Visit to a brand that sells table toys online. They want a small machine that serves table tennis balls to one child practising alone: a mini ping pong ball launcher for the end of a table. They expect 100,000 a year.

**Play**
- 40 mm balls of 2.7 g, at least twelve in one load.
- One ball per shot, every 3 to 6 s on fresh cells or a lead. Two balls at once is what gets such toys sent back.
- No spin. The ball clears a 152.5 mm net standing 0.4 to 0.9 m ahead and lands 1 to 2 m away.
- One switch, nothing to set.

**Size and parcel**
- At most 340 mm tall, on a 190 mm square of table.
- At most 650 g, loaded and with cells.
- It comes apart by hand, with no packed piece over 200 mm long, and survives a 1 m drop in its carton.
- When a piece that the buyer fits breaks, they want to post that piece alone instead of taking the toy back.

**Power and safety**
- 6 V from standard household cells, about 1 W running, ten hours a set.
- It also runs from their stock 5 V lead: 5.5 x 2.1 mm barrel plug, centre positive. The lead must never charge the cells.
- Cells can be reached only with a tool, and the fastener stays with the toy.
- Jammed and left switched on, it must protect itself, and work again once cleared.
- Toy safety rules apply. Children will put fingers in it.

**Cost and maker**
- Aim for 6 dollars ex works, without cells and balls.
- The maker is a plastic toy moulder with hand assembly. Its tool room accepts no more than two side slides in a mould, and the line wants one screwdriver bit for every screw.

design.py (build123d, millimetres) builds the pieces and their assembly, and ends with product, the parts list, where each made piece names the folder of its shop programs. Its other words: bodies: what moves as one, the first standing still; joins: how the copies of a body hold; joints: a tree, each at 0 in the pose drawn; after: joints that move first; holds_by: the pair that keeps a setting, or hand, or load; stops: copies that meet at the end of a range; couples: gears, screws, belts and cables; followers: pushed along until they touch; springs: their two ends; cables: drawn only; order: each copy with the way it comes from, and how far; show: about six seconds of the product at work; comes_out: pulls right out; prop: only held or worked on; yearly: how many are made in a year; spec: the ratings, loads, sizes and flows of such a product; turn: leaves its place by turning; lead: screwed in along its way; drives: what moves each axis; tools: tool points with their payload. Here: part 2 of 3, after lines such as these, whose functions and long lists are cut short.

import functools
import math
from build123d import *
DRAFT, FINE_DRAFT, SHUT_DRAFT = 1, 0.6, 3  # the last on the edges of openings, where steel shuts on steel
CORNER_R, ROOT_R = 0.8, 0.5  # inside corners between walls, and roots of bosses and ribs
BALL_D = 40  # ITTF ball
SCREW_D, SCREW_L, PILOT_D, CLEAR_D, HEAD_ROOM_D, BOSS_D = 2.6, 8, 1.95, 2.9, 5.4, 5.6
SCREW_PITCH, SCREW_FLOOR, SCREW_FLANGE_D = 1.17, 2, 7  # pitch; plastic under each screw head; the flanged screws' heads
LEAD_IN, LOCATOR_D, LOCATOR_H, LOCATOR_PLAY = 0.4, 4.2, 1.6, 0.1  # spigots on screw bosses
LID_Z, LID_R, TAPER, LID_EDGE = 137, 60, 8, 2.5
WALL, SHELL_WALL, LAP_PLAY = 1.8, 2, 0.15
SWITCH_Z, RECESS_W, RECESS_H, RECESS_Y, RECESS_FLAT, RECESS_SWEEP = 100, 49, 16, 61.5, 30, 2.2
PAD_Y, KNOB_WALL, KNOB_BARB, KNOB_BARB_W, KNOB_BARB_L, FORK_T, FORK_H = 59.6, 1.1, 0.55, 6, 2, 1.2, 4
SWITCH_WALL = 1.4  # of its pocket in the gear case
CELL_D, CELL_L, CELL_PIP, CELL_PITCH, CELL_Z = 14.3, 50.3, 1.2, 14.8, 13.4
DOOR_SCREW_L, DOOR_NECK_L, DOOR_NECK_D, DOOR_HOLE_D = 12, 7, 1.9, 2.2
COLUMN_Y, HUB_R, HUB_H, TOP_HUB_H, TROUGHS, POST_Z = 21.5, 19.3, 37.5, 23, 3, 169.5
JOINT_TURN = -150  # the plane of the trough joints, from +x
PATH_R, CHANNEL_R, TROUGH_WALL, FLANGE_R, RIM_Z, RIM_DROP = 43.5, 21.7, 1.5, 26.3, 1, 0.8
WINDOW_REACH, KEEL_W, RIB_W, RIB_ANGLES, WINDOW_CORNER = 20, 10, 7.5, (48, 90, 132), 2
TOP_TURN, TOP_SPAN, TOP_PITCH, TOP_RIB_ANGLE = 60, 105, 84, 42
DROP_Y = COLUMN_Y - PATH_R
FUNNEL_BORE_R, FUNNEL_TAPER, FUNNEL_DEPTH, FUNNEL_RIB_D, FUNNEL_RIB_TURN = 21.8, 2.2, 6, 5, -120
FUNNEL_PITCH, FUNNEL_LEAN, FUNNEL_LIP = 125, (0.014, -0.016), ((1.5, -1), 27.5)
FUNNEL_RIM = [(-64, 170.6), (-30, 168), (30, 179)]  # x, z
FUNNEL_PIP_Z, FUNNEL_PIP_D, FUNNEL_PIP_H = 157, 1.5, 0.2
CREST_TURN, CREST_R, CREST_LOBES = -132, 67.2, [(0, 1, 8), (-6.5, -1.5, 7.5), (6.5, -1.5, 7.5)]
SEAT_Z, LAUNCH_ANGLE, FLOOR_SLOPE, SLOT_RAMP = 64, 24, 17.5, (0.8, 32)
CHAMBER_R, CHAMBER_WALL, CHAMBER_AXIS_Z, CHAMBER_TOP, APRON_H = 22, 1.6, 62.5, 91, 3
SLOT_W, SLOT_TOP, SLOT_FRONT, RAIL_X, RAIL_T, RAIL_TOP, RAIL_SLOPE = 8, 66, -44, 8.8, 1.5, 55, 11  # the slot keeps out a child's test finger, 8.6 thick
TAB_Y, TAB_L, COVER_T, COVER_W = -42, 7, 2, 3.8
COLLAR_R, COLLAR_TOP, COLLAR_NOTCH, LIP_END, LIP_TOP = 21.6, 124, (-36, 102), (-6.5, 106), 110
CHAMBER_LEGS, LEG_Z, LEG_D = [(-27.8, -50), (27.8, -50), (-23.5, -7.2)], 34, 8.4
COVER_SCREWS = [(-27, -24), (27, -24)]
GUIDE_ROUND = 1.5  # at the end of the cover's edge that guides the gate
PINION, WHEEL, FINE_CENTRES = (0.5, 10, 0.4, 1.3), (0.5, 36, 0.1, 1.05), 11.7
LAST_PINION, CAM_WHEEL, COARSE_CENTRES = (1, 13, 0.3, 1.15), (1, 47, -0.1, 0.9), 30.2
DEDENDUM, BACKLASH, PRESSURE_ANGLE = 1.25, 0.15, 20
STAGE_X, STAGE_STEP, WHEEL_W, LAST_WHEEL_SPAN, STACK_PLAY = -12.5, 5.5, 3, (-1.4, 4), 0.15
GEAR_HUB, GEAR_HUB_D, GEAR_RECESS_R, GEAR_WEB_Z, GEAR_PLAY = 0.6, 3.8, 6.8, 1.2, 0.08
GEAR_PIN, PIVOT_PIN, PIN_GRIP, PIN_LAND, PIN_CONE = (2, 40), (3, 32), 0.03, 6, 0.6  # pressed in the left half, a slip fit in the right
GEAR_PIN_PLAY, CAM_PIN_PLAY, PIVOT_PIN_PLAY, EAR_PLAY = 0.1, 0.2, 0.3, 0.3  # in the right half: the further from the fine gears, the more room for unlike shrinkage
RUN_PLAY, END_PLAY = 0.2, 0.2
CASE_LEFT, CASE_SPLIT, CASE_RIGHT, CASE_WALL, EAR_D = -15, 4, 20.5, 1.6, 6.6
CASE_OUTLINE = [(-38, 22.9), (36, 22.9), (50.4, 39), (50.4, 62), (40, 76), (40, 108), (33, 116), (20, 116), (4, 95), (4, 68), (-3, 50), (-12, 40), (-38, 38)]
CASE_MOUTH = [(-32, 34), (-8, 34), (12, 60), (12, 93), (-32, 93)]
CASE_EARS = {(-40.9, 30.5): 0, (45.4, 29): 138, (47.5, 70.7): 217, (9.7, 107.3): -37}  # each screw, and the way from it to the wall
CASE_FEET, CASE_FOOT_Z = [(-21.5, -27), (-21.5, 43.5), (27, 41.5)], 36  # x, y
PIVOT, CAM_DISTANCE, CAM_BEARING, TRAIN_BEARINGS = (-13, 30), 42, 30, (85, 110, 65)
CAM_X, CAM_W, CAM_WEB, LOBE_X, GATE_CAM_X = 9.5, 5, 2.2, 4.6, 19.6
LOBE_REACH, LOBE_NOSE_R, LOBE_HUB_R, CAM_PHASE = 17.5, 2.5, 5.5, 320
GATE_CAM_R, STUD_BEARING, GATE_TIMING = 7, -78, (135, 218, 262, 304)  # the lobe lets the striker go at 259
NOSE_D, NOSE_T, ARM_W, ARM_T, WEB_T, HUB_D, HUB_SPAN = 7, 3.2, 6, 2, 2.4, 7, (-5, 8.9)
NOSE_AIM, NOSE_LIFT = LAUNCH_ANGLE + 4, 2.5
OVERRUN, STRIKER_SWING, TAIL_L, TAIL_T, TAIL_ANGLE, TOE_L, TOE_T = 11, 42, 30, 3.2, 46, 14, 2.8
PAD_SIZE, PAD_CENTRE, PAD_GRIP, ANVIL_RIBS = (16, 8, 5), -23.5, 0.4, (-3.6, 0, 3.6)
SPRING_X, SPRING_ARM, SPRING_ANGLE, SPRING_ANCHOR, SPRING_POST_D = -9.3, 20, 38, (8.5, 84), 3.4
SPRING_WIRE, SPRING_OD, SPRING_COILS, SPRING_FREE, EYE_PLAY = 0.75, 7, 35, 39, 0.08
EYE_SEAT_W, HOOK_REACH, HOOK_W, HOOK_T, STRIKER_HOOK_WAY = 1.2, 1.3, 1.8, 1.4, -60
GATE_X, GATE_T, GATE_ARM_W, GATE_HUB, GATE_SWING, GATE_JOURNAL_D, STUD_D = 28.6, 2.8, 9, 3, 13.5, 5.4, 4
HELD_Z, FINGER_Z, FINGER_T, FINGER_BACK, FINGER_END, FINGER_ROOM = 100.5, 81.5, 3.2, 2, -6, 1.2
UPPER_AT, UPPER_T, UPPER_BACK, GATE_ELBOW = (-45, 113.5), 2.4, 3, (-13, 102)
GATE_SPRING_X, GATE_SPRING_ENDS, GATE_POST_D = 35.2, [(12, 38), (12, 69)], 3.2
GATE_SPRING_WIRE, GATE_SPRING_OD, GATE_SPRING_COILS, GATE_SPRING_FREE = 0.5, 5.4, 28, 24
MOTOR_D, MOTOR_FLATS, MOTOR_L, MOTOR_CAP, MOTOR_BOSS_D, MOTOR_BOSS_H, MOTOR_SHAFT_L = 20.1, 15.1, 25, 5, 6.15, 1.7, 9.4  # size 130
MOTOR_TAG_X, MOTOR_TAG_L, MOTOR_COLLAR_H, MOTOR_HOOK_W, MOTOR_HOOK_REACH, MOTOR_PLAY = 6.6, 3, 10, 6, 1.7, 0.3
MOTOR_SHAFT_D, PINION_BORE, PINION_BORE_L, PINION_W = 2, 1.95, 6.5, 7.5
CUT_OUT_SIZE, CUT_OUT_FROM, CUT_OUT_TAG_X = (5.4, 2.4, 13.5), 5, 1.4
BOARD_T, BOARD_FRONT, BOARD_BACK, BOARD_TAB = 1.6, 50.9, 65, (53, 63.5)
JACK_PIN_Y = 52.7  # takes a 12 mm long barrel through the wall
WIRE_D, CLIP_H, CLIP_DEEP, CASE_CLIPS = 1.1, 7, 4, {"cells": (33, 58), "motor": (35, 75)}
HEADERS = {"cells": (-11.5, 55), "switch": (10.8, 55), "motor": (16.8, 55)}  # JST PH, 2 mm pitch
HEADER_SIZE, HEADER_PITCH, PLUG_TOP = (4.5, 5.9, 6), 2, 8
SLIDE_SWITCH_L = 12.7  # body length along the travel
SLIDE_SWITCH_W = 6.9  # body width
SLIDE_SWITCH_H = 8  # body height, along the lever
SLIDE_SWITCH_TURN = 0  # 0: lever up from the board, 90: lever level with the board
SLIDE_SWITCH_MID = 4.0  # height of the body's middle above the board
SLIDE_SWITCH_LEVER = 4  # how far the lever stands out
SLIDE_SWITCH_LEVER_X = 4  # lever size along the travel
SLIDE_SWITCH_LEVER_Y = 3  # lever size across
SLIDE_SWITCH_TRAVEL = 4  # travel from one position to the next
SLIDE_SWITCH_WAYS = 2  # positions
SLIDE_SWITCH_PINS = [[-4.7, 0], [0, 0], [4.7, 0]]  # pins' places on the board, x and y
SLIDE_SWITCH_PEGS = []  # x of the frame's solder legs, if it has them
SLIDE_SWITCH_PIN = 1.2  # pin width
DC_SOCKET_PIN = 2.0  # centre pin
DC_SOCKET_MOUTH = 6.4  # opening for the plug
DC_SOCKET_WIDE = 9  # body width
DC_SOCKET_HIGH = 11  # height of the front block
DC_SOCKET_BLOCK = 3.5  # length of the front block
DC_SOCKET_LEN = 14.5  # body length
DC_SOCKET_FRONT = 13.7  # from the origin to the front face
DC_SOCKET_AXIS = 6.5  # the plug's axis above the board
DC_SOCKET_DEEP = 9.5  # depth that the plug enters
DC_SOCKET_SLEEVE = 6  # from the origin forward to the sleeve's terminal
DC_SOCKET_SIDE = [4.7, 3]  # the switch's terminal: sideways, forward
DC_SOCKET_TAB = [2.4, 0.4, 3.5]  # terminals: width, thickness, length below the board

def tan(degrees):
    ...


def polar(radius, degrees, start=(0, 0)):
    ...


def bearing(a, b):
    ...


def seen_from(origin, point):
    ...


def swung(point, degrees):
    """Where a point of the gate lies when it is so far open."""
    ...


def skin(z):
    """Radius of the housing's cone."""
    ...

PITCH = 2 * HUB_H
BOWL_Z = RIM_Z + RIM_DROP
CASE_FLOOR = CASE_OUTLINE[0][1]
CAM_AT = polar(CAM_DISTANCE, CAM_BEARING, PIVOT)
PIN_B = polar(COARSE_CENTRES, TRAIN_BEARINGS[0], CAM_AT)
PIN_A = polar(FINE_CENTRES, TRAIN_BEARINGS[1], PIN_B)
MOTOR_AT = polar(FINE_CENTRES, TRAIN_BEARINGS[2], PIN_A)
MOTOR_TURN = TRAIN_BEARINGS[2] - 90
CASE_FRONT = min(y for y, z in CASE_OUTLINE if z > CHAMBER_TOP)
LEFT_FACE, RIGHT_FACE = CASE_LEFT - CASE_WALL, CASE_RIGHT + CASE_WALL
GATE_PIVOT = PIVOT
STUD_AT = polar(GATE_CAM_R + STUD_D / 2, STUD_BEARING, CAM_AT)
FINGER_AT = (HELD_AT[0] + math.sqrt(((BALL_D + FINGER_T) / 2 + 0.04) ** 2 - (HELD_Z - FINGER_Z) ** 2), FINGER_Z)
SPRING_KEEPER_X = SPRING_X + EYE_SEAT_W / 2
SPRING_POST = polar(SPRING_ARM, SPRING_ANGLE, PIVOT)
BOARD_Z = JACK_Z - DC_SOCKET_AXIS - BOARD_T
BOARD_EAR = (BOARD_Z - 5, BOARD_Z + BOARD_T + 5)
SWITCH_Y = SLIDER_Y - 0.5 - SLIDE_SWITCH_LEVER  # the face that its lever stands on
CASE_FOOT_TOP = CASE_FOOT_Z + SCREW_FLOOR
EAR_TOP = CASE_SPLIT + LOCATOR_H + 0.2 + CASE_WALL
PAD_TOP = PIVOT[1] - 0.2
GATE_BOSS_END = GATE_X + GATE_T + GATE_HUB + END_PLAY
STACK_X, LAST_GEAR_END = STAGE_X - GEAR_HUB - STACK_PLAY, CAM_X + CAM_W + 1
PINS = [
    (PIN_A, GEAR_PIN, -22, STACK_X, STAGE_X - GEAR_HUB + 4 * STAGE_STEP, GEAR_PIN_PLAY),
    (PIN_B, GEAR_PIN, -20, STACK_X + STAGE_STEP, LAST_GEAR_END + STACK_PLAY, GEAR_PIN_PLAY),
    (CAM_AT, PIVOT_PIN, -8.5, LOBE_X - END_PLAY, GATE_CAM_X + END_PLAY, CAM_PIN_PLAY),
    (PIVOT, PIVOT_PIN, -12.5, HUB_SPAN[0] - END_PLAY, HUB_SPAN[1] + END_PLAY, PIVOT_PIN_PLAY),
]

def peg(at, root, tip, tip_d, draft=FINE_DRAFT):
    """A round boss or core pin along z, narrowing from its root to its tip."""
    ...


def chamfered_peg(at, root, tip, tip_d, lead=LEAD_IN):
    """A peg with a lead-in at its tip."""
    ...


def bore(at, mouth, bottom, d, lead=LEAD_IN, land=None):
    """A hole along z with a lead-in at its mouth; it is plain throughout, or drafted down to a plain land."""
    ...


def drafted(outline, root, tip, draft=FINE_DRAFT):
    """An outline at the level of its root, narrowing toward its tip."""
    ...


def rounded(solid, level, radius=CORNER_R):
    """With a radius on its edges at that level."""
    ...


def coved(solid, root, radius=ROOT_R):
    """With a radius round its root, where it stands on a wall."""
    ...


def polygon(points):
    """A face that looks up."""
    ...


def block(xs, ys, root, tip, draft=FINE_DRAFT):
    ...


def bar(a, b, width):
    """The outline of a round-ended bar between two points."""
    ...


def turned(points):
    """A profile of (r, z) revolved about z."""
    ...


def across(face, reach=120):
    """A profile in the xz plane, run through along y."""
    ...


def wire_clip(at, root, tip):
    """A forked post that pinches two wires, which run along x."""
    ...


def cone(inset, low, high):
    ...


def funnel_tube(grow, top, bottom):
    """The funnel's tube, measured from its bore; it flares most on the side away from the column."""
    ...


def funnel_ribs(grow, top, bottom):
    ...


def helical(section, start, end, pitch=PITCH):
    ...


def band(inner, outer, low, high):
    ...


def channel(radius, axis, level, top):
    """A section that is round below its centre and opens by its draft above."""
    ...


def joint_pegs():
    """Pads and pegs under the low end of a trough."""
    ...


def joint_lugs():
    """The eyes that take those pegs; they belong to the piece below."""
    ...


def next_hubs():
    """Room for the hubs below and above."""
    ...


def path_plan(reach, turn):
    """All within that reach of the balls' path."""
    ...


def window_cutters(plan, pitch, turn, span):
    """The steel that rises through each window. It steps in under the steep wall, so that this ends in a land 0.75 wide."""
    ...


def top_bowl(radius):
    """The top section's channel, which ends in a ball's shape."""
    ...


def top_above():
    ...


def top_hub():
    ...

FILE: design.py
@functools.cache
def top_outside():
    end = polar(PATH_R, -TOP_TURN)
    with BuildSketch() as plan:
        add(path_plan(WINDOW_REACH + 0.25, TOP_TURN))
        add(path_plan(KEEL_W / 2 - 1, TOP_TURN), mode=Mode.SUBTRACT)
        add(bar(end, polar(PATH_R, -TOP_TURN - 90, end), KEEL_W - 2), mode=Mode.SUBTRACT)
        with Locations((0, -RIB_W + 0.5)):
            Rectangle(4 * PATH_R, 4 * PATH_R, align=(Align.CENTER, Align.MIN), mode=Mode.SUBTRACT)
        Rectangle(4 * PATH_R, RIB_W - 1.5, rotation=-TOP_RIB_ANGLE, mode=Mode.SUBTRACT)
        offset(amount=-WINDOW_CORNER)
        offset(amount=WINDOW_CORNER)
    with BuildPart() as outside:
        add(helical(band(HUB_R - 0.9, 80, RIM_Z - TROUGH_WALL, RIM_Z + 2), 0, TOP_SPAN - 2, TOP_PITCH) & drafted(path_plan(FLANGE_R, TOP_TURN), -10, 40, 0))
        add(top_bowl(CHANNEL_R + TROUGH_WALL))
        add([*window_cutters(plan.sketch, TOP_PITCH, TOP_TURN, TOP_SPAN), next_hubs()[0]], mode=Mode.SUBTRACT)
        add(joint_pegs())
    return outside.part


def make_top_section():
    with BuildPart() as top:
        add(top_outside())
        add(top_above(), mode=Mode.SUBTRACT)
        add(top_hub())
    return top.part


FIRST_HUB = Location((0, COLUMN_Y, POST_Z), (0, 0, JOINT_TURN))
FUNNEL_TURN = JOINT_TURN + 90


def over_funnel_rim(drop):
    edge = [(x, z - drop) for x, z in FUNNEL_RIM]
    with BuildSketch(Plane.XZ) as profile:
        with BuildLine():
            ThreePointArc(*edge)
            Polyline(edge[-1], (110, edge[-1][1]), (110, 215), (-110, 215), (-110, edge[0][1]), edge[0])
        make_face()
    return across(profile.sketch.face())


def funnel_side():
    """The funnel's side of the joint plane."""
    return FIRST_HUB * block((-130, 130), (0, 130), -60, 50, 0)


@functools.cache
def funnel_above():
    with BuildPart() as above:
        add(FIRST_HUB * helical(channel(CHANNEL_R, PATH_R, BOWL_Z, 38), FUNNEL_TURN, 0, FUNNEL_PITCH))
        add(funnel_tube(0, 190, LID_Z - FUNNEL_DEPTH - 6))
        add(over_funnel_rim(0) & funnel_side())
    return above.part


@functools.cache
def funnel_outside():
    with BuildSketch() as plan:
        with Locations((0, COLUMN_Y)):
            Circle(PATH_R + FLANGE_R)
        Polygon((0, COLUMN_Y), polar(200, JOINT_TURN, (0, COLUMN_Y)), (0, -200), align=None, mode=Mode.INTERSECT)
        with Locations((FUNNEL_LIP[0][0], DROP_Y + FUNNEL_LIP[0][1])):
            Circle(FUNNEL_LIP[1])
        with Locations((0, COLUMN_Y)):
            Circle(HUB_R + 0.2, mode=Mode.SUBTRACT)
    with BuildPart() as outside:
        add(FIRST_HUB * helical(channel(CHANNEL_R + TROUGH_WALL, PATH_R, BOWL_Z, 34), FUNNEL_TURN, 0, FUNNEL_PITCH))
        add(funnel_tube(TROUGH_WALL, 183, LID_Z - FUNNEL_DEPTH))
        add(drafted(plan.sketch, 160, 181, 0) & over_funnel_rim(TROUGH_WALL))
        fillet(outside.edges().sort_by_distance((0, DROP_Y - FUNNEL_BORE_R, FUNNEL_RIM[1][1]))[0], CORNER_R)  # under the lip
        add([*funnel_ribs(0, 182, LID_Z - FUNNEL_DEPTH), funnel_pip()])
        add([FIRST_HUB * part for lug in joint_lugs() for part in lug])
    return outside.part


def funnel_crest():
    """The three-lobed tab on the rim."""
    with BuildSketch(Plane.YZ) as lobes:
        for y, z, radius in CREST_LOBES:
            with Locations((y, z)):
                Circle(radius)
        with Locations((0, -0.9)):
            Rectangle(40, 20, align=(Align.CENTER, Align.MAX), mode=Mode.SUBTRACT)
    tab = Solid.extrude(Pos(-2, 0, 0) * lobes.sketch.face(), (4, 0, 0)) & block((-0.9, 0.9), (-20, 20), -2, 12, DRAFT)
    return Location((*polar(CREST_R, CREST_TURN, (0, COLUMN_Y)), FUNNEL_RIM[1][1] + 0.3), (0, 0, CREST_TURN)) * tab


def funnel_pip():
    """On the front of its tube."""
    rise, r = FUNNEL_PIP_Z - LID_Z, (FUNNEL_PIP_D**2 / 4 + FUNNEL_PIP_H**2) / (2 * FUNNEL_PIP_H)
    front = DROP_Y + FUNNEL_LEAN[1] * rise - FUNNEL_BORE_R - TROUGH_WALL - rise * tan(FUNNEL_TAPER)
    return Location((FUNNEL_LEAN[0] * rise, front + r - FUNNEL_PIP_H, FUNNEL_PIP_Z), (90, 0, 0)) * Solid.make_sphere(r, angle1=30)


def make_funnel():
    with BuildPart() as funnel:
        add(funnel_outside())
        add(funnel_above(), mode=Mode.SUBTRACT)
        add(funnel_crest())
    return funnel.part


# ---- Chamber ----
def scoop(radius, top):
    """Round at the back, and running up to the port."""
    section = channel(radius, 0, CHAMBER_AXIS_Z, top)
    back = Solid.revolve((section & band(0, 50, 0, 200)).face(), 180, Axis.Z)
    return Pos(0, DROP_Y, 0) * (back + Solid.extrude(section, (0, -55, 55 * tan(FLOOR_SLOPE))))


def chamber_wall_x():
    """The inner face of the side walls at their top."""
    return CHAMBER_R + (CHAMBER_TOP - CHAMBER_AXIS_Z) * tan(DRAFT)


@functools.cache
def chamber_above():
    """The ball's way, less the seat rails, and all above the chamber."""
    touch = math.sqrt((BALL_D / 2) ** 2 - RAIL_X**2) + 0.02
    nose, foot = DROP_Y - 35, CHAMBER_AXIS_Z - CHAMBER_R - 2
    with BuildSketch(Plane.YZ) as rail:
        Polygon((nose, RAIL_TOP), (nose, foot), (5, foot), (5, RAIL_TOP), align=None)
        with Locations((DROP_Y, SEAT_Z)):
            Circle(touch, mode=Mode.SUBTRACT)
        add(bar((DROP_Y, SEAT_Z), polar(BALL_D, 180 - RAIL_SLOPE, (DROP_Y, SEAT_Z)), 2 * touch - 0.02), mode=Mode.SUBTRACT)
    profile = Solid.extrude(Pos(-20, 0, 0) * rail.sketch.face(), (40, 0, 0))
    with BuildPart() as above:
        add(scoop(CHAMBER_R, CHAMBER_TOP + 8))
        add([profile & block((side * (RAIL_X - 0.05), side * (RAIL_X + RAIL_T + 0.2)), (nose - 1, 10), foot - 1, SEAT_Z) for side in (-1, 1)], mode=Mode.SUBTRACT)
        add(block((-60, 60), (-100, 30), CHAMBER_TOP, 130, 0))
        add([peg(at, CHAMBER_TOP, LEG_Z + SCREW_FLOOR, HEAD_ROOM_D) for at in CHAMBER_LEGS])
        add(slot_ramp())
    return above.part


def striker_slot():
    return block((-SLOT_W / 2 - 0.2, SLOT_W / 2 + 0.2), (SLOT_FRONT, 10), 36, SLOT_TOP)


def slot_ramp():
    """Takes the edge off the slot's front end."""
    deep, slope = SLOT_RAMP
    edge = (0, SLOT_FRONT, CHAMBER_AXIS_Z - CHAMBER_R + (DROP_Y - SLOT_FRONT) * tan(FLOOR_SLOPE) - deep)
    return Location(edge, (90 - slope, 0, 0)) * peg((0, SLOT_W / 2), 0, 8, SLOT_W, 0)


def gate_window():
    """The lower finger's way through the wall, behind the waiting ball."""
    high = FINGER_T / 2 + FINGER_ROOM + 1
    return Rot(-90, 0, 0) * block((FINGER_END - FINGER_ROOM, 30), (-FINGER_Z - high + 0.5, -FINGER_Z + high + 1.5), 20, FINGER_AT[0] - FINGER_T / 2 - FINGER_ROOM - 0.3)


def ahead_of_chamber():
    return block((-31, 31), (-100, -35), 130, 40, SHUT_DRAFT) - cone(SHELL_WALL + 0.5, 30, 131)


@functools.cache
def chamber_outside():
    top = CHAMBER_TOP + 1
    with BuildPart() as outside:
        add(scoop(CHAMBER_R + CHAMBER_WALL, top))
        add(Pos(0, 0, -APRON_H) * scoop(CHAMBER_R + CHAMBER_WALL / 2, top) - cone(SHELL_WALL + 0.5 + CHAMBER_WALL, 30, 131))  # an apron behind the port's sill
        add(striker_slot(), mode=Mode.SUBTRACT)
        add([peg(at, top, LEG_Z - LOCATOR_H, LEG_D) for at in CHAMBER_LEGS])
        add([peg(at, LEG_Z - LOCATOR_H, LEG_Z, BOSS_D + 0.4 + LOCATOR_PLAY) for at in CHAMBER_LEGS], mode=Mode.SUBTRACT)  # each leg cups its boss
        add([drafted(bar(at, polar(4, bearing(at, (0, DROP_Y)), at), BOSS_D - 0.8), top, CHAMBER_TOP - SCREW_L) for at in COVER_SCREWS])
        add([peg(at, top, CHAMBER_TOP - SCREW_L - 1, PILOT_D) for at in COVER_SCREWS], mode=Mode.SUBTRACT)
        add([peg(at, LEG_Z, LEG_Z + 4, CLEAR_D, 0) for at in CHAMBER_LEGS], mode=Mode.SUBTRACT)
    return outside.part


def chamber_tabs(play=0):
    x = chamber_wall_x() - 0.09
    return [block((side * (x - 4 * play), side * (x + 1.4 + play)), (TAB_Y - TAB_L / 2 - play, TAB_Y + TAB_L / 2 + play), CHAMBER_TOP, CHAMBER_TOP + COVER_T, 0) for side in (-1, 1)]


def make_chamber():
    """The seat, with the striker's slot behind it and the ramp to the port ahead."""
    with BuildPart() as chamber:
        add(chamber_outside())
        add(chamber_above(), mode=Mode.SUBTRACT)
        add([ahead_of_chamber(), gate_window()], mode=Mode.SUBTRACT)
        add(chamber_tabs())
    return chamber.part


def collar_bore():
    return peg((0, DROP_Y), COLLAR_TOP, CHAMBER_TOP, 2 * COLLAR_R)


def collar_notch():
    """Leaves a lip before the waiting ball, with a round end on the left."""
    (back, level), (end, high) = COLLAR_NOTCH, LIP_END
    with BuildSketch(Plane.XZ) as beside_lip:
        Polygon((-14, level - 1), (end + 3, level - 1), (end + 3, level), (end, level), (end - 0.2, high), (-13.7, high), align=None)
        fillet(beside_lip.vertices().sort_by_distance((end, level, 0))[0], 2.5)
    step = across(beside_lip.sketch.face()) & block((-40, 40), (-60, back), CHAMBER_TOP + COVER_T, high + 1, 3)
    return block((-40, 40), (-60, back), CHAMBER_TOP + COVER_T, level, 3) + step


def upper_finger_way():
    return block((FINGER_END - 2 * FINGER_ROOM, 40), (-60, swung(UPPER_AT, GATE_SWING)[0] + UPPER_T / 2 + 2 * FINGER_ROOM), COLLAR_TOP, LIP_TOP, DRAFT)


def make_cover():
    """A frame on the chamber, with the collar in which the next ball waits."""
    inner, top, rear = chamber_wall_x() - 0.1, CHAMBER_TOP + COVER_T, CASE_FRONT - 0.8
    with BuildPart() as cover:
        with BuildSketch(Plane.XY.offset(CHAMBER_TOP)) as frame:
            with Locations((0, DROP_Y)):  # the gate's spring leans the gate on this edge, which keeps its fingers clear of the walls
                Rectangle(GATE_X - END_PLAY, rear - DROP_Y, align=(Align.MIN, Align.MIN))
            fillet(frame.vertices().sort_by_distance((GATE_X, rear, 0))[0], GUIDE_ROUND)
            add(bar((0, DROP_Y), (0, -80), 2 * (inner + COVER_W)))
            for at in COVER_SCREWS:
                add(bar(at, (0, DROP_Y), HEAD_ROOM_D + 1.6))
            with Locations((0, DROP_Y - 2)):
                Rectangle(2 * inner, 100, align=(Align.CENTER, Align.MAX), mode=Mode.SUBTRACT)
            with Locations((0, rear)):  # clears the gear case
                Rectangle(2 * inner, 10, align=(Align.CENTER, Align.MIN), mode=Mode.SUBTRACT)
            Circle(skin(top) - SHELL_WALL - 0.6, mode=Mode.INTERSECT)
        extrude(amount=COVER_T)
        add(peg((0, DROP_Y), top, COLLAR_TOP, 2 * (COLLAR_R + CHAMBER_WALL + 0.2)))
        add([collar_bore(), collar_notch(), upper_finger_way(), *chamber_tabs(0.15), *[peg(at, CHAMBER_TOP, top, CLEAR_D, 0) for at in COVER_SCREWS]], mode=Mode.SUBTRACT)
    return cover.part


# ---- Drive. These pieces lie along z, which is the product's x ----
def gear_outline(module, teeth, shift, addendum):
    """Involute teeth with full round roots."""
    pitch_r = module * teeth / 2
    base_r = pitch_r * math.cos(math.radians(PRESSURE_ANGLE))
    tip_r, root_r = pitch_r + module * addendum, pitch_r - module * (DEDENDUM - shift)
    thick = module * (math.pi / 2 + 2 * shift * tan(PRESSURE_ANGLE) - BACKLASH)

    def flank(r, side, turn):
        roll = math.acos(min(base_r / r, 1))
        half = thick / (2 * pitch_r) + tan(PRESSURE_ANGLE) - math.radians(PRESSURE_ANGLE) - math.tan(roll) + roll
        return (*polar(r, turn + side * math.degrees(half)), 0)

    low, edges = max(base_r, root_r + module / 2), []
    for k in range(teeth):
        turn = k * 360 / teeth
        edges += [Edge.make_three_point_arc(*[flank(r, side, turn) for r in (low, (low + tip_r) / 2, tip_r)]) for side in (-1, 1)]
        edges.append(Edge.make_line(flank(tip_r, -1, turn), flank(tip_r, 1, turn)))
        edges.append(Edge.make_three_point_arc(flank(low, 1, turn), (*polar(root_r, turn + 180 / teeth), 0), flank(low, -1, turn + 360 / teeth)))
    return Face(Wire(edges))


def toothed(gear, root, tip):
    """Teeth whose ends at the tip are chamfered, to slide into mesh."""
    module, teeth, shift, addendum = gear
    r, way = module * (teeth / 2 + addendum), math.copysign(1, tip - root)
    blank = turned([(0, root), (r + 1, root), (r + 1, tip - way * 0.6 * (module + 1)), (r - module, tip), (0, tip)])
    return drafted(gear_outline(*gear), root, tip, 0) & blank


def make_pinion():
    """Pressed on the plain shaft until that meets its closed end."""
    with BuildPart() as pinion:
        add(toothed(PINION, 0, PINION_W))
        add(bore((0, 0), 0, PINION_BORE_L, PINION_BORE, 0.25), mode=Mode.SUBTRACT)
    return pinion.part


def compound_gear(wheel_span, pinion, length):
    low, high = wheel_span
    with BuildPart() as gear:
        add([toothed(WHEEL, high, low), toothed(pinion, high, length - GEAR_HUB)])
        add(peg((0, 0), low, GEAR_WEB_Z, 2 * GEAR_RECESS_R, 0), mode=Mode.SUBTRACT)
        add(peg((0, 0), length, -GEAR_HUB, GEAR_HUB_D, 0))
        if pinion == LAST_PINION:
            add(turned([(2.25, length), (2.35, high), (3.7, high), (3.8, length)]), mode=Mode.SUBTRACT)
        add(bore((0, 0), -GEAR_HUB, length, GEAR_PIN[0] + GEAR_PLAY, 0.3), mode=Mode.SUBTRACT)
    return gear.part


def make_compound_gear():
    return compound_gear((0, WHEEL_W), PINION, 2 * STAGE_STEP - GEAR_HUB - STACK_PLAY)


def make_last_gear():
    """Its wide wheel bears the motor's stall: 24 N, and 30 MPa at a root."""
    return compound_gear(LAST_WHEEL_SPAN, LAST_PINION, LAST_GEAR_END - STAGE_X - 3 * STAGE_STEP)


def gate_cam_outline(inset):
    """The gate's cam, with the cocking lobe along +x: between the four angles of GATE_TIMING it opens the gate, holds it over the shot and lets it shut."""
    rise, top, fall, shut = GATE_TIMING

    def stud(lobe):
        part = min(max(min((lobe - rise) / (top - rise), (shut - lobe) / (shut - fall)), 0), 1)
        at = swung(STUD_AT, GATE_SWING * (1 - math.cos(math.pi * part)) / 2)
        return Vector(*polar(math.dist(CAM_AT, at), bearing(CAM_AT, at) - lobe), 0)

    points = [stud(a) + (stud(a + 0.1) - stud(a - 0.1)).normalized().cross(Vector(0, 0, 1)) * (STUD_D / 2 + inset) for a in range(0, 360, 3)]
    return Wire([Edge.make_spline(points, periodic=True, parameters=list(range(len(points) + 1)))])

def gate_cam_core():
    """The hollow in the gate's cam."""
    rise, top, fall, shut = GATE_TIMING
    reach = math.dist(CAM_AT, swung(STUD_AT, GATE_SWING)) - STUD_D / 2 - 2
    corners = [(0, 0), (GATE_CAM_R - 2, top - 55), (reach - 1, top - 12), (reach, (top + fall) / 2 - 8), (reach, fall), (GATE_CAM_R - 2, fall + 25)]
    return polygon([polar(r, STUD_BEARING - lobe) for r, lobe in corners])


def lobe_outline(inset=0):
    hub_r, nose_r = LOBE_HUB_R - inset, LOBE_NOSE_R - inset
    square = math.degrees(math.acos((hub_r - nose_r) / LOBE_REACH))
    with BuildSketch() as lobe:
        with BuildLine():
            ThreePointArc(polar(hub_r, square), (-hub_r, 0), polar(hub_r, -square))
            ThreePointArc(polar(nose_r, square, (LOBE_REACH, 0)), (LOBE_REACH + nose_r, 0), polar(nose_r, -square, (LOBE_REACH, 0)))
            for side in (-1, 1):
                Line(polar(hub_r, side * square), polar(nose_r, side * square, (LOBE_REACH, 0)))
        make_face()
    return lobe.sketch


def make_cam_gear():
    """The output gear, with the lobe that cocks the striker on one face and the gate's cam on the other."""
    low, high, lean = LOBE_X - CAM_X, GATE_CAM_X - CAM_X, 0.08
    with BuildPart() as cam:
        add(drafted(gear_outline(*CAM_WHEEL), 0, CAM_W, 0))
        add(peg((0, 0), CAM_W, CAM_WEB, CAM_WHEEL[0] * CAM_WHEEL[1] - 8), mode=Mode.SUBTRACT)
        add(Solid.make_loft([Pos(0, 0, CAM_WEB) * gate_cam_outline(-lean), Pos(0, 0, high) * gate_cam_outline(0)], ruled=True))
        add([peg((0, 0), high, CAM_WEB, 2 * GATE_CAM_R - 4), drafted(gate_cam_core(), high, CAM_WEB)], mode=Mode.SUBTRACT)
        add(drafted(lobe_outline(), 0, low))
        add(drafted(lobe_outline(1.5), low, 0), mode=Mode.SUBTRACT)
        add([peg((0, 0), CAM_WEB, high, PIVOT_PIN[0] + 3), peg((0, 0), 0, low, 2 * LOBE_HUB_R - 2)])
        add(bore((0, 0), low, high, PIVOT_PIN[0] + RUN_PLAY), mode=Mode.SUBTRACT)
    return cam.part


def two_ways(outline, low, high):
    """An outline on the parting plane, drafted to both sides."""
    return [drafted(outline, 0, tip) for tip in (low, high) if tip]


def spring_hook(at, way, root, level, post_d, eye_d):
    """A post that holds a spring's eye at that level, between a shoulder and a barb; the barb points that way, against the pull."""
    out = math.copysign(1, level - root)
    barb = level + out * EYE_SEAT_W / 2
    with BuildSketch() as shoulder:
        Circle(eye_d / 2 - 0.1)
        with Locations((0.6, 0)):
            Rectangle(eye_d, 2 * eye_d, align=(Align.MIN, Align.CENTER), mode=Mode.SUBTRACT)
    parts = [
        drafted(shoulder.sketch, root, level - out * EYE_SEAT_W / 2),
        peg((0, 0), root, barb + out * HOOK_T, post_d - 0.1),
        block((0, post_d / 2 + HOOK_REACH), (-HOOK_W / 2, HOOK_W / 2), barb, barb + out * HOOK_T),
    ]
    return [Location((*at, 0), (0, 0, way)) * part for part in parts]


def hook_window(at, way, start, level, post_d):
    """The steel that reaches through the wall to form that barb."""
    barb = level + math.copysign(EYE_SEAT_W / 2, level - start)
    grow = abs(barb - start) * tan(SHUT_DRAFT)
    half = HOOK_W / 2 + 0.3 + grow
    return Location((*at, 0), (0, 0, way)) * block((post_d / 2 - 0.35 - grow, post_d / 2 + HOOK_REACH + 0.6 + grow), (-half, half), start, barb, SHUT_DRAFT)


STRIKER_HOOK = (seen_from(PIVOT, SPRING_POST), STRIKER_HOOK_WAY)
GATE_HOOK, CASE_HOOK = (seen_from(GATE_PIVOT, GATE_SPRING_ENDS[0]), -90), (GATE_SPRING_ENDS[1], 90)


def striker_hook_window():
    return hook_window(*STRIKER_HOOK, WEB_T / 2, SPRING_X, SPRING_POST_D)


def gate_hook_window():
    return hook_window(*GATE_HOOK, 0, GATE_SPRING_X - GATE_X, GATE_POST_D)


def case_hook_window():
    return hook_window(*CASE_HOOK, CASE_RIGHT, GATE_SPRING_X, GATE_POST_D)


def strike_point():
    """The middle of the nose as it meets the seated ball, from the pivot."""
    return seen_from(PIVOT, polar(NOSE_LIFT, 90 - NOSE_AIM, polar(BALL_D / 2, -NOSE_AIM, (DROP_Y, SEAT_Z))))


def make_striker():
    """At rest, with its toe on the pad. The lobe pushes its tail back and slips off the end."""
    aim = OVERRUN - NOSE_AIM
    nose = polar(math.hypot(*strike_point()), bearing((0, 0), strike_point()) + OVERRUN)
    neck = polar(NOSE_T - 0.2, aim, nose)
    brow = polar(NOSE_D / 2 - 1.6, aim + 90, polar(ARM_T / 2, aim, neck))
    below = lambda along, down: polar(down, TAIL_ANGLE - 90, polar(along, TAIL_ANGLE))
    post, sole = seen_from(PIVOT, SPRING_POST), PAD_TOP - PIVOT[1]
    with BuildSketch() as tail:
        Polygon(below(0, 0), below(0, TAIL_T), below(TAIL_L - 3, TAIL_T), below(TAIL_L, 1.8), below(TAIL_L, 0), align=None)
        fillet(tail.vertices().sort_by_distance((*below(TAIL_L, 0), 0))[0], 1)
    with BuildPart() as striker:
        add(two_ways(polygon([(0, 0), below(4, TAIL_T + 1.8), polar(2.4, TAIL_ANGLE - 90, post), below(TAIL_L - 6, 1), polar(2.5, aim, brow), brow]), -WEB_T / 2, WEB_T / 2))
        add(two_ways(bar((0.5, 0), brow, ARM_T), -ARM_W / 2, ARM_W / 2))
        add(two_ways(polygon([(0, sole), (-TOE_L, sole), (-TOE_L, sole + TOE_T - 0.6), (0, sole + TOE_T)]), -ARM_W / 2, ARM_W / 2))
        add(two_ways(polygon([(0, 0.5), (1 - TOE_L, 0.5), (1 - TOE_L, sole + TOE_T - 0.8), (3, 11)]), 0.1 - WEB_T / 2, WEB_T / 2 - 0.1))  # carries a shot without a ball into the pad
        add([peg((0, 0), 0, tip, HUB_D) for tip in HUB_SPAN])
        add(spring_hook(*STRIKER_HOOK, 0, SPRING_X, SPRING_POST_D, SPRING_OD))
        head = turned([(0, 0), (NOSE_D / 2 - 0.8, 0), (NOSE_D / 2, 0.8), (NOSE_D / 2, NOSE_T), (0, NOSE_T)])
        add(Plane((*nose, 0), x_dir=(*polar(1, aim + 90), 0), z_dir=(*polar(1, aim), 0)) * head & block((-60, 60), (-60, 60), -ARM_W / 2, ARM_W / 2, 0))  # no wider than the arm
        add(striker_hook_window(), mode=Mode.SUBTRACT)
        add(two_ways(tail.sketch, -WEB_T / 2 + 0.2, HUB_SPAN[1] - 0.2))
        add(bore((0, 0), *HUB_SPAN, PIVOT_PIN[0] + RUN_PLAY), mode=Mode.SUBTRACT)
    return striker.part


def make_gate():
    """An escapement, drawn shut, from its pivot and the inner face of its plate.
    The waiting ball lies on the lower finger. As that draws back, the upper finger comes in from the front under the second ball,
    so only one ball falls, and none hangs over the seat during the shot. The lower finger is back before the upper one lets go."""
    finger, upper, elbow, stud = (seen_from(GATE_PIVOT, p) for p in (FINGER_AT, UPPER_AT, GATE_ELBOW, STUD_AT))
    heel, upper_heel = polar(FINGER_BACK, 0, finger), polar(UPPER_BACK, bearing((0, 0), upper) + 90, upper)
    hub_span, grow = (RIGHT_FACE + END_PLAY - GATE_X, GATE_T + GATE_HUB), 2 * GATE_X * tan(FINE_DRAFT)
    with BuildPart() as gate:
        with BuildSketch():
            add([bar((0, 0), elbow, GATE_ARM_W), bar((0, 0), stud, GATE_ARM_W)])
            add([bar(elbow, polar(-UPPER_BACK / 2, bearing(upper, upper_heel), upper_heel), GATE_ARM_W - 2), bar(stud, (0, 0.75 * finger[1]), GATE_ARM_W - 2)])
            Circle(GATE_ARM_W / 2 + 0.5)
        extrude(amount=GATE_T)
        add([
            peg((0, 0), 0, hub_span[0], GATE_ARM_W),
            peg((0, 0), GATE_T, hub_span[1], GATE_ARM_W),
            drafted(bar(finger, heel, FINGER_T + grow), 0, FINGER_END - GATE_X),
            drafted(bar(upper, upper_heel, UPPER_T + grow), 0, FINGER_END - GATE_X),
            chamfered_peg(stud, 0, CAM_X + CAM_W + 0.8 - GATE_X, STUD_D - 0.1),
            *spring_hook(*GATE_HOOK, GATE_T, GATE_SPRING_X - GATE_X, GATE_POST_D, GATE_SPRING_OD),
        ])
        add([peg((0, 0), *hub_span, GATE_JOURNAL_D + RUN_PLAY), gate_hook_window()], mode=Mode.SUBTRACT)
    return gate.part


def case_outline():
    with BuildSketch() as outline:
        Polygon(*CASE_OUTLINE, align=None)
        fillet(outline.vertices(), 3)
    return outline.sketch


def case_room():
    with BuildSketch() as room:
        add(case_outline())
        offset(amount=-CASE_WALL)
    return room.sketch


def case_mouth(inner):
    return drafted(polygon(CASE_MOUTH), CASE_SPLIT, inner, SHUT_DRAFT)


def over_board_ear(inner):
    lean = (CASE_SPLIT - CASE_LEFT) * tan(SHUT_DRAFT) + 0.05
    return block((BOARD_FRONT - 1.5 - lean, BOARD_BACK + lean), (BOARD_EAR[0] - lean, BOARD_EAR[1] + lean), CASE_SPLIT, inner, SHUT_DRAFT)


def switch_pocket(side, grow):
    """The switch's room in one half, or the box round it."""
    long, deep, high = SLIDE_SWITCH_L, SLIDE_SWITCH_H, SLIDE_SWITCH_W
    back = max(y for y, z in CASE_OUTLINE if z > CHAMBER_TOP)
    ys = (back - CASE_WALL / 2 if grow else SWITCH_Y - deep - 0.1, SWITCH_Y + 0.1 + grow)
    return block(ys, (SWITCH_Z - high / 2 - 0.15 - grow, SWITCH_Z + high / 2 + 0.15 + grow), CASE_SPLIT, side * (long / 2 + 0.05 + grow))


def switch_openings(side):
    """For the slider's fork behind, and for the tags and their wires ahead."""
    long, deep, high = SLIDE_SWITCH_L, SLIDE_SWITCH_H, SLIDE_SWITCH_W
    tags, end = SWITCH_Y - deep - 0.1 - SWITCH_WALL, side * (long / 2 + 0.05)
    return [
        block((tags - 2, SWITCH_Y + 3), (SWITCH_Z - FORK_H / 2 - 0.9, SWITCH_Z + FORK_H / 2 + 0.9), CASE_SPLIT, end, SHUT_DRAFT),
        block((tags - 4.5, tags), (SWITCH_Z - high, SWITCH_Z + high / 2), CASE_SPLIT, end, SHUT_DRAFT),
    ]


def case_half(side):
    """The tray that both halves share; side is -1 for the left and 1 for the right.
    The pins stand pressed in the left half. The right half finds them by its cones and is located by the two gear pins; the spigots of the four ears keep it from turning."""
    inner, outer = (CASE_LEFT, LEFT_FACE) if side < 0 else (CASE_RIGHT, RIGHT_FACE)
    bosses, holes = [switch_pocket(side, SWITCH_WALL)], [switch_pocket(side, 0), *switch_openings(side)]
    for at in CASE_EARS:
        if side < 0:
            bosses.append(chamfered_peg(at, CASE_SPLIT, CASE_SPLIT + LOCATOR_H, LOCATOR_D))
            holes.append(peg(at, CASE_SPLIT + LOCATOR_H, CASE_SPLIT - SCREW_L + 2, PILOT_D))
        else:
            holes += [peg(at, CASE_SPLIT, CASE_SPLIT + LOCATOR_H + 0.2, LOCATOR_D + EAR_PLAY), peg(at, CASE_SPLIT, EAR_TOP, CLEAR_D, 0)]
    for at, (d, long), start, left, right, play in PINS:
        face, bottom = (left, start) if side < 0 else (right, start + long + 0.2)
        bosses.append(coved(peg(at, inner, face, d + (2.2 if d == GEAR_PIN[0] else 3.4)), inner))
        holes.append(bore(at, face, bottom, d - PIN_GRIP, 0.25, PIN_LAND) if side < 0 else bore(at, face, bottom, d + play, PIN_CONE))
        if side * (outer - bottom) < 0.9:
            bosses.append(coved(peg(at, outer, bottom + side * 1.2, d + 3.4), outer))
        elif side * (outer - bottom) > 3.5:
            holes.append(peg(at, outer, bottom + side * 1.5, d))
    if side < 0:  # beside the first wheel only the far half of the second pin's boss goes on
        holes.append(Location((*PIN_B, 0), (0, 0, TRAIN_BEARINGS[1])) * block((0, 3), (-3, 3), STACK_X + STAGE_STEP, STACK_X))
    for x, y in CASE_FEET:
        if x * side > 0:
            bosses.append(block((y - 5, y + 4), (CASE_FOOT_Z - 0.05, CASE_FOOT_TOP + 0.05), outer, x + side * SCREW_FLANGE_D / 2))
            holes.append(Location((y, 0, x), (-90, 0, 0)) * drafted(bar((0, 0), (0, -side * 5), LOCATOR_D + LOCATOR_PLAY), CASE_FOOT_Z - 1, CASE_FOOT_TOP + 1, 0))
    bosses.append(block((BOARD_FRONT - 1.5, BOARD_TAB[1]), BOARD_EAR, inner, outer, 0))  # a slotted ear: the board slides in from behind, and the shell shuts it in
    bosses.append(over_board_ear(inner) & block((BOARD_FRONT - 1.5, BOARD_FRONT - 0.15), (0, 100), inner, CASE_SPLIT))
    holes.append(block((BOARD_TAB[0] - 0.05, BOARD_BACK), (BOARD_Z - 0.02, BOARD_Z + BOARD_T + 0.28), inner, outer, 0))
    with BuildPart() as half:
        add(drafted(case_outline(), CASE_SPLIT, outer))
        add([drafted(bar(at, polar(BOSS_D / 2 + 0.6, way, at), EAR_D), CASE_SPLIT, CASE_SPLIT - SCREW_L + 1 if side < 0 else EAR_TOP) for at, way in CASE_EARS.items()])
        add([rounded(drafted(case_room(), CASE_SPLIT, inner), inner), case_mouth(inner)], mode=Mode.SUBTRACT)
        add(bosses)
        add(holes, mode=Mode.SUBTRACT)
    return half.part


def motor_outline(grow):
    with BuildSketch() as outline:
        Circle(MOTOR_D / 2 + grow)
        Rectangle(2 * MOTOR_D, MOTOR_FLATS + 2 * grow, mode=Mode.INTERSECT)
    return outline.sketch


MOTOR_SEAT = Location((*MOTOR_AT, LEFT_FACE), (0, 0, MOTOR_TURN))


def hook_taper(inner, tip):
    """A motor hook narrows toward its tip, and so does the steel under its barb."""
    start = CASE_WALL + CORNER_R
    half = MOTOR_HOOK_W / 2 + start * tan(SHUT_DRAFT)
    return block((inner, MOTOR_D), (-half, half), start, tip, SHUT_DRAFT)


def hook_windows():
    """The steel that forms the inside of the motor's two hooks."""
    seat = -MOTOR_L - MOTOR_PLAY
    steel = hook_taper(MOTOR_D / 2 - 3.5, seat) & block((0, MOTOR_D / 2 + 0.4), (-MOTOR_HOOK_W, MOTOR_HOOK_W), CASE_WALL + CORNER_R, seat)
    return [MOTOR_SEAT * Rot(0, 0, turn) * steel for turn in (0, 180)]


def make_left_case():
    pad_x, pad_y, pad_z = PAD_SIZE
    floor, r = CASE_FLOOR + 0.8, MOTOR_D / 2
    seat, barb = -MOTOR_L - MOTOR_PLAY, r - MOTOR_HOOK_REACH
    hook = [(r, 0), (r + 2.7, 0), (r + 2, seat - 3.5), (r + 0.5, seat - 3.5), (barb, seat - 0.6), (barb, seat), (r, seat)]
    hook = across(Plane.XZ * polygon(hook), 5) & hook_taper(0, seat - 4)
    with BuildPart() as cradle:
        add(coved(drafted(motor_outline(1.6), 0, -MOTOR_COLLAR_H), 0))
        add([rounded(drafted(motor_outline(0.15), -MOTOR_COLLAR_H, 0), 0, ROOT_R), block((-20, 20), (-MOTOR_HOOK_W / 2 - 1.5, MOTOR_HOOK_W / 2 + 1.5), -MOTOR_COLLAR_H, 0)], mode=Mode.SUBTRACT)
        add(block((-CUT_OUT_SIZE[0] / 2 - 0.4, CUT_OUT_SIZE[0] / 2 + 0.4), (0, MOTOR_D), -MOTOR_COLLAR_H, 1 - CUT_OUT_FROM), mode=Mode.SUBTRACT)
        add([hook, Rot(0, 0, 180) * hook])
    with BuildPart() as case:
        add(case_half(-1))
        add([
            MOTOR_SEAT * cradle.part,
            chamfered_peg(SPRING_ANCHOR, CASE_LEFT, SPRING_X + 6, SPRING_POST_D, 2 * LEAD_IN),
            coved(peg(SPRING_ANCHOR, CASE_LEFT, SPRING_X - EYE_SEAT_W / 2, SPRING_POST_D + 3), CASE_LEFT),  # the eye lies between this shoulder and the right half's sleeve
            *[wire_clip(at, LEFT_FACE, LEFT_FACE - CLIP_H) for at in CASE_CLIPS.values()],
            block((PAD_CENTRE - pad_y / 2 - 1.3, PAD_CENTRE + pad_y / 2 + 1.3), (floor, PAD_TOP + 1.3), CASE_LEFT, -ARM_W / 2 - 1),  # the pad's sleeve
            block((PAD_CENTRE - pad_y / 2, PAD_CENTRE + pad_y / 2), (floor, PAD_TOP - pad_z + 0.02), -ARM_W / 2 - 1, CASE_SPLIT),
        ])
        add(block((PAD_CENTRE - pad_y / 2 + PAD_GRIP, PAD_CENTRE + pad_y / 2 - PAD_GRIP), (PAD_TOP - pad_z + 0.02, PAD_TOP - 1.5 * PAD_GRIP), -ARM_W / 2 - 1, CASE_SPLIT - pad_x), mode=Mode.SUBTRACT)
        add([*hook_windows(), peg(SPRING_ANCHOR, LEFT_FACE, SPRING_X - EYE_SEAT_W / 2 - CASE_WALL, SPRING_POST_D - 0.4), peg(MOTOR_AT, LEFT_FACE, CASE_LEFT, MOTOR_BOSS_D + 0.15, 0)], mode=Mode.SUBTRACT)
    return case.part


def make_right_case():
    with BuildPart() as case:
        add(case_half(1))
        add([
            chamfered_peg(GATE_PIVOT, RIGHT_FACE, GATE_BOSS_END, GATE_JOURNAL_D),
            *spring_hook(*CASE_HOOK, RIGHT_FACE, GATE_SPRING_X, GATE_POST_D, GATE_SPRING_OD),
            block((PAD_CENTRE - 0.8, PAD_CENTRE + 0.8), (CASE_FLOOR + 0.8, PAD_TOP - 1), CASE_RIGHT, CASE_SPLIT + 0.3),  # keeps the pad in its sleeve
            coved(peg(SPRING_ANCHOR, CASE_RIGHT, SPRING_KEEPER_X, SPRING_POST_D + 3), CASE_RIGHT),  # steadies the spring's post and keeps its eye on
        ])
        add([
            drafted(bar(STUD_AT, swung(STUD_AT, GATE_SWING), STUD_D + 2), CASE_RIGHT, RIGHT_FACE, 0),
            peg(GATE_PIVOT, GATE_BOSS_END, RIGHT_FACE, PILOT_D),
            peg(SPRING_ANCHOR, RIGHT_FACE, SPRING_KEEPER_X, SPRING_POST_D + 0.3),
            bore(SPRING_ANCHOR, SPRING_KEEPER_X, SPRING_KEEPER_X + 1, SPRING_POST_D + 0.3),
            case_hook_window(),
        ], mode=Mode.SUBTRACT)
    return case.part


def make_stop_pad():
    """Its end is pushed into a sleeve of the left case."""
    with BuildPart() as pad:
        with BuildSketch():
            RectangleRounded(*PAD_SIZE[:2], 0.5)
        extrude(amount=PAD_SIZE[2])
    return pad.part


def spring_length(wire, ends, post_d):
    """Over both eyes, as fitted."""
    return round(math.dist(*ends) + post_d + 2 * (wire + EYE_PLAY), 2)


def tension_spring(wire, outer, ends, post_d):
    length, coils_from = spring_length(wire, ends, post_d), outer - wire / 2
    with BuildPart() as spring:
        add(turned([(outer / 2 - wire, coils_from), (outer / 2, coils_from), (outer / 2, length - coils_from), (outer / 2 - wire, length - coils_from)]))
        for z, way in ((outer / 2, 1), (length - outer / 2, -1)):
            with BuildSketch(Plane.YZ, mode=Mode.PRIVATE) as eye:
                with Locations((0, z)):
                    SlotCenterPoint((0, way * outer), (0, 0), outer)
                    SlotCenterPoint((0, way * outer), (0, 0), outer - 2 * wire, mode=Mode.SUBTRACT)
                    with Locations((0, way * outer / 2)):
                        Rectangle(2 * outer, 6 * outer, align=(Align.CENTER, Align.MIN if way > 0 else Align.MAX), mode=Mode.SUBTRACT)
            extrude(eye.sketch, amount=wire / 2, both=True)
    return spring.part


def make_main_spring():
    return tension_spring(SPRING_WIRE, SPRING_OD, (SPRING_POST, SPRING_ANCHOR), SPRING_POST_D)


def make_gate_spring():
    return tension_spring(GATE_SPRING_WIRE, GATE_SPRING_OD, GATE_SPRING_ENDS, GATE_POST_D)


def board_outline():
    left, right, shoulder = CASE_LEFT + 0.3, CASE_RIGHT - 0.3, BOARD_TAB[0]
    return [(left, BOARD_FRONT), (right, BOARD_FRONT), (right, shoulder), (RIGHT_FACE, shoulder), (RIGHT_FACE, BOARD_BACK), (LEFT_FACE, BOARD_BACK), (LEFT_FACE, shoulder), (left, shoulder)]


def jack_pins():
    """Centre pin, sleeve and break contact."""
    return [(0, JACK_PIN_Y), (0, JACK_PIN_Y + DC_SOCKET_SLEEVE), (-DC_SOCKET_SIDE[0], JACK_PIN_Y + DC_SOCKET_SIDE[1])]


def header_pins(at):
    return [(at[0], at[1] + k * HEADER_PITCH / 2) for k in (-1, 1)]


def make_socket_board():
    with BuildPart() as board:
        with BuildSketch() as outline:
            Polygon(*board_outline(), align=None)
            fillet(outline.vertices(), 0.5)
            for k, at in enumerate(jack_pins()):
                with Locations(at):
                    SlotOverall(3, 1, rotation=90 * (k == 2), mode=Mode.SUBTRACT)
            with Locations([pin for at in HEADERS.values() for pin in header_pins(at)]):
                Circle(0.4, mode=Mode.SUBTRACT)
        extrude(amount=BOARD_T)
    return board.part


# ---- Bought parts ----
def make_motor():
    with BuildPart() as motor:
        add(drafted(motor_outline(0), 0, MOTOR_CAP - MOTOR_L, 0))
        fillet(motor.faces().sort_by(Axis.Z)[-1].edges(), 0.9)
        add(drafted(motor_outline(-0.5), MOTOR_CAP - MOTOR_L, -MOTOR_L, 0))
        add([peg((0, 0), 0, MOTOR_BOSS_H, MOTOR_BOSS_D, 0), peg((0, 0), -MOTOR_L, -MOTOR_L - MOTOR_TAG_L / 2, MOTOR_BOSS_D, 0)])
        add(peg((0, 0), MOTOR_BOSS_H, -MOTOR_L + 1, MOTOR_SHAFT_D + 0.04, 0), mode=Mode.SUBTRACT)
        add([block((x - 0.2, x + 0.2), (-1, 1), -MOTOR_L, -MOTOR_L - MOTOR_TAG_L, 0) for x in (-MOTOR_TAG_X, MOTOR_TAG_X)])
    return motor.part


def make_motor_shaft():
    with BuildPart() as shaft:
        add(peg((0, 0), -MOTOR_L + 1.1, MOTOR_SHAFT_L, MOTOR_SHAFT_D, 0))
        chamfer(shaft.edges().group_by(Axis.Z)[-1], 0.2)
    return shaft.part


def make_cut_out():
    """From the motor's front face; it lies on the can's upper flat."""
    wide, thick, long = CUT_OUT_SIZE
    end, middle = -CUT_OUT_FROM - long, (MOTOR_FLATS + thick) / 2
    with BuildPart() as cut_out:
        add(block((-wide / 2, wide / 2), (MOTOR_FLATS / 2, MOTOR_FLATS / 2 + thick), -CUT_OUT_FROM, end, 0))
        fillet(cut_out.edges().filter_by(Axis.Z), 0.5)
        add([peg((x, middle), end, end - MOTOR_TAG_L, 0.6, 0) for x in (-CUT_OUT_TAG_X, CUT_OUT_TAG_X)])
    return cut_out.part


def make_slide_switch_body():
    run = SLIDE_SWITCH_TRAVEL * (SLIDE_SWITCH_WAYS - 1)
    with BuildPart() as body:
        with Locations(Location((0, 0, SLIDE_SWITCH_MID), (SLIDE_SWITCH_TURN, 0, 0))):
            Box(SLIDE_SWITCH_L - 0.4, SLIDE_SWITCH_W - 0.4, SLIDE_SWITCH_H)  # base
            with Locations((0, 0, 0.4)):
                Box(SLIDE_SWITCH_L, SLIDE_SWITCH_W, SLIDE_SWITCH_H - 0.8)  # steel frame folded round it
            with Locations((0, 0, SLIDE_SWITCH_H / 2)):
                Box(SLIDE_SWITCH_LEVER_X + run + 0.2, SLIDE_SWITCH_LEVER_Y + 0.2, 2, mode=Mode.SUBTRACT)
        with Locations(*[(x, y, -1.2) for x, y in SLIDE_SWITCH_PINS]):
            Box(SLIDE_SWITCH_PIN, 0.4, 4)
        for x in SLIDE_SWITCH_PEGS:
            with Locations((x, 0, -1)):
                Box(0.3, 1.1, 4)
    return body.part


def make_slide_switch_lever():
    with BuildPart() as lever:
        with Locations(Location((-SLIDE_SWITCH_TRAVEL * (SLIDE_SWITCH_WAYS - 1) / 2, 0, SLIDE_SWITCH_MID), (SLIDE_SWITCH_TURN, 0, 0))):
            with Locations((0, 0, SLIDE_SWITCH_H / 2 - 0.95)):
                Box(SLIDE_SWITCH_LEVER_X, SLIDE_SWITCH_LEVER_Y, SLIDE_SWITCH_LEVER + 0.95, align=(Align.CENTER, Align.CENTER, Align.MIN))
    return lever.part


def make_dc_socket_body():
    back = DC_SOCKET_LEN - DC_SOCKET_FRONT
    with BuildPart() as body:
        with Locations((0, DC_SOCKET_BLOCK / 2 - DC_SOCKET_FRONT, DC_SOCKET_HIGH / 2)):
            Box(DC_SOCKET_WIDE, DC_SOCKET_BLOCK, DC_SOCKET_HIGH)
        with Locations((0, back, DC_SOCKET_AXIS / 2)):
            Box(DC_SOCKET_WIDE, DC_SOCKET_LEN - 1, DC_SOCKET_AXIS, align=(Align.CENTER, Align.MAX, Align.CENTER))
        with Locations(Location((0, back, DC_SOCKET_AXIS), (90, 0, 0))):
            Cylinder(0.9 * (DC_SOCKET_HIGH - DC_SOCKET_AXIS), DC_SOCKET_LEN - 1, align=(Align.CENTER, Align.CENTER, Align.MIN))  # round back
        with Locations(Location((0, -DC_SOCKET_FRONT, DC_SOCKET_AXIS), (90, 0, 0))):
            Cylinder(DC_SOCKET_MOUTH / 2, DC_SOCKET_DEEP, align=(Align.CENTER, Align.CENTER, Align.MAX), mode=Mode.SUBTRACT)
        side, ahead = DC_SOCKET_SIDE
        with Locations((side, -ahead, 0)):
            Box(2 * DC_SOCKET_TAB[1], DC_SOCKET_TAB[0], 2 * DC_SOCKET_TAB[2], mode=Mode.SUBTRACT)  # room for the switch's terminal
    return body.part


def make_dc_socket_metal():
    wide, thick, long = DC_SOCKET_TAB
    side, ahead = DC_SOCKET_SIDE
    with BuildPart() as metal:
        with Locations(Location((0, DC_SOCKET_DEEP - DC_SOCKET_FRONT, DC_SOCKET_AXIS), (90, 0, 0))):
            Cylinder(DC_SOCKET_PIN / 2, DC_SOCKET_DEEP - 1, align=(Align.CENTER, Align.CENTER, Align.MIN))
            fillet(metal.edges().group_by(Axis.Y)[0], 0.3 * DC_SOCKET_PIN)
        with Locations((0, 0, -long / 2), (0, -DC_SOCKET_SLEEVE, -long / 2)):
            Box(wide, thick, long)
        with Locations((side, -ahead, 0)):
            Box(thick, wide, 2 * long)
    return metal.part


def make_header():
    x, y, high = HEADER_SIZE
    with BuildPart() as header:
        add(block((-x / 2, x / 2), (-y / 2, y / 2), 0, high, 0))
        add(block((-x / 2 + 0.5, x / 2 - 0.5), (-y / 2 + 0.5, y / 2 - 0.5), 1.5, high, 0), mode=Mode.SUBTRACT)
        add(block((0, x), (-0.6, 0.6), 2.5, high, 0), mode=Mode.SUBTRACT)  # keyway
        add([peg(at, 0, -3.4, 0.6, 0) for at in header_pins((0, 0))])
    return header.part

def make_plug():
    x, y, high = HEADER_SIZE
    with BuildPart() as plug:
        add(block((-x / 2 + 0.48, x / 2 - 0.48), (-y / 2 + 0.48, y / 2 - 0.48), 1.5, high, 0))
        add(block((-x / 2, x / 2), (-y / 2, y / 2), high, PLUG_TOP, 0))
        add(block((0, x / 2), (-0.5, 0.5), 3, high, 0))  # key
    return plug.part


def tapping_screw(shank):
    """A pan head with a cross recess, on that profile from the tip up."""
    with BuildPart() as screw:
        add(turned([*shank, (2.45, 1.25), (1.65, 2.16), (0, 2.16)]))
        add([Rot(0, 0, a) * block((-1.3, 1.3), (-0.3, 0.3), 2.2, 1, 0) for a in (0, 90)], mode=Mode.SUBTRACT)
    return screw.part


POINTED_SHANK = [(0, -SCREW_L), (0.25, -SCREW_L), (SCREW_D / 2, 2.08 - SCREW_L), (SCREW_D / 2, 0)]


def make_screw():
    return tapping_screw([*POINTED_SHANK, (2.45, 0)])


def make_flange_screw():
    return tapping_screw([*POINTED_SHANK, (SCREW_FLANGE_D / 2, 0), (SCREW_FLANGE_D / 2, 0.6), (2.45, 0.6)])


def make_door_screw():
    r, neck = SCREW_D / 2, DOOR_NECK_D / 2
    return tapping_screw([(0, -DOOR_SCREW_L), (r - 0.5, -DOOR_SCREW_L), (r, 0.8 - DOOR_SCREW_L), (r, -DOOR_NECK_L), (neck, -DOOR_NECK_L), (neck, 0), (2.45, 0)])


def dowel(d, long):
    with BuildPart() as pin:
        add(peg((0, 0), 0, long, d, 0))
        chamfer(pin.edges().filter_by(GeomType.CIRCLE), d / 10)
    return pin.part


def make_gear_pin():
    return dowel(*GEAR_PIN)


def make_pivot_pin():
    return dowel(*PIVOT_PIN)


def make_cell():
    r = CELL_D / 2
    with BuildPart() as cell:
        add(turned([(0, 0), (r - 0.4, 0), (r, 0.5), (r, CELL_L - CELL_PIP - 0.5), (r - 0.4, CELL_L - CELL_PIP), (2.55, CELL_L - CELL_PIP), (2.55, CELL_L), (0, CELL_L)]))
    return cell.part


def make_ball():
    with BuildPart() as ball:
        Sphere(BALL_D / 2)
    return ball.part


# ---- Places in the product ----
def on_axis(at, x, turn=0):
    """A drive piece's place: its z along the product's x."""
    return Plane.YZ.location * Location((*at, x), (0, 0, turn))


def meshing(turn, at, teeth, other, other_teeth):
    """The turn at which a gear on the axis 'other' has a gap for the teeth of this one."""
    line = bearing(at, other)
    return line + 180 + 180 / other_teeth - (turn - line) * teeth / other_teeth


def hooked(x, wire, ends, post_d):
    """A spring's place on its two posts."""
    return Plane((x, *ends[0]), x_dir=(1, 0, 0), z_dir=(0, *seen_from(*ends))).location * Pos(0, 0, -post_d / 2 - wire - EYE_PLAY)


def in_spiral(climb):
    """A ball's centre, so many degrees up from the funnel's joint."""
    pitch = PITCH if climb > 0 else FUNNEL_PITCH
    sag = CHANNEL_R - BALL_D / 2 * math.hypot(1, pitch / (2 * math.pi * PATH_R))
    return (*polar(PATH_R, JOINT_TURN - climb, (0, COLUMN_Y)), POST_Z + BOWL_Z - sag + 0.05 + pitch * climb / 360)


GEAR_AXES = [PIN_A, PIN_B, PIN_A, PIN_B]
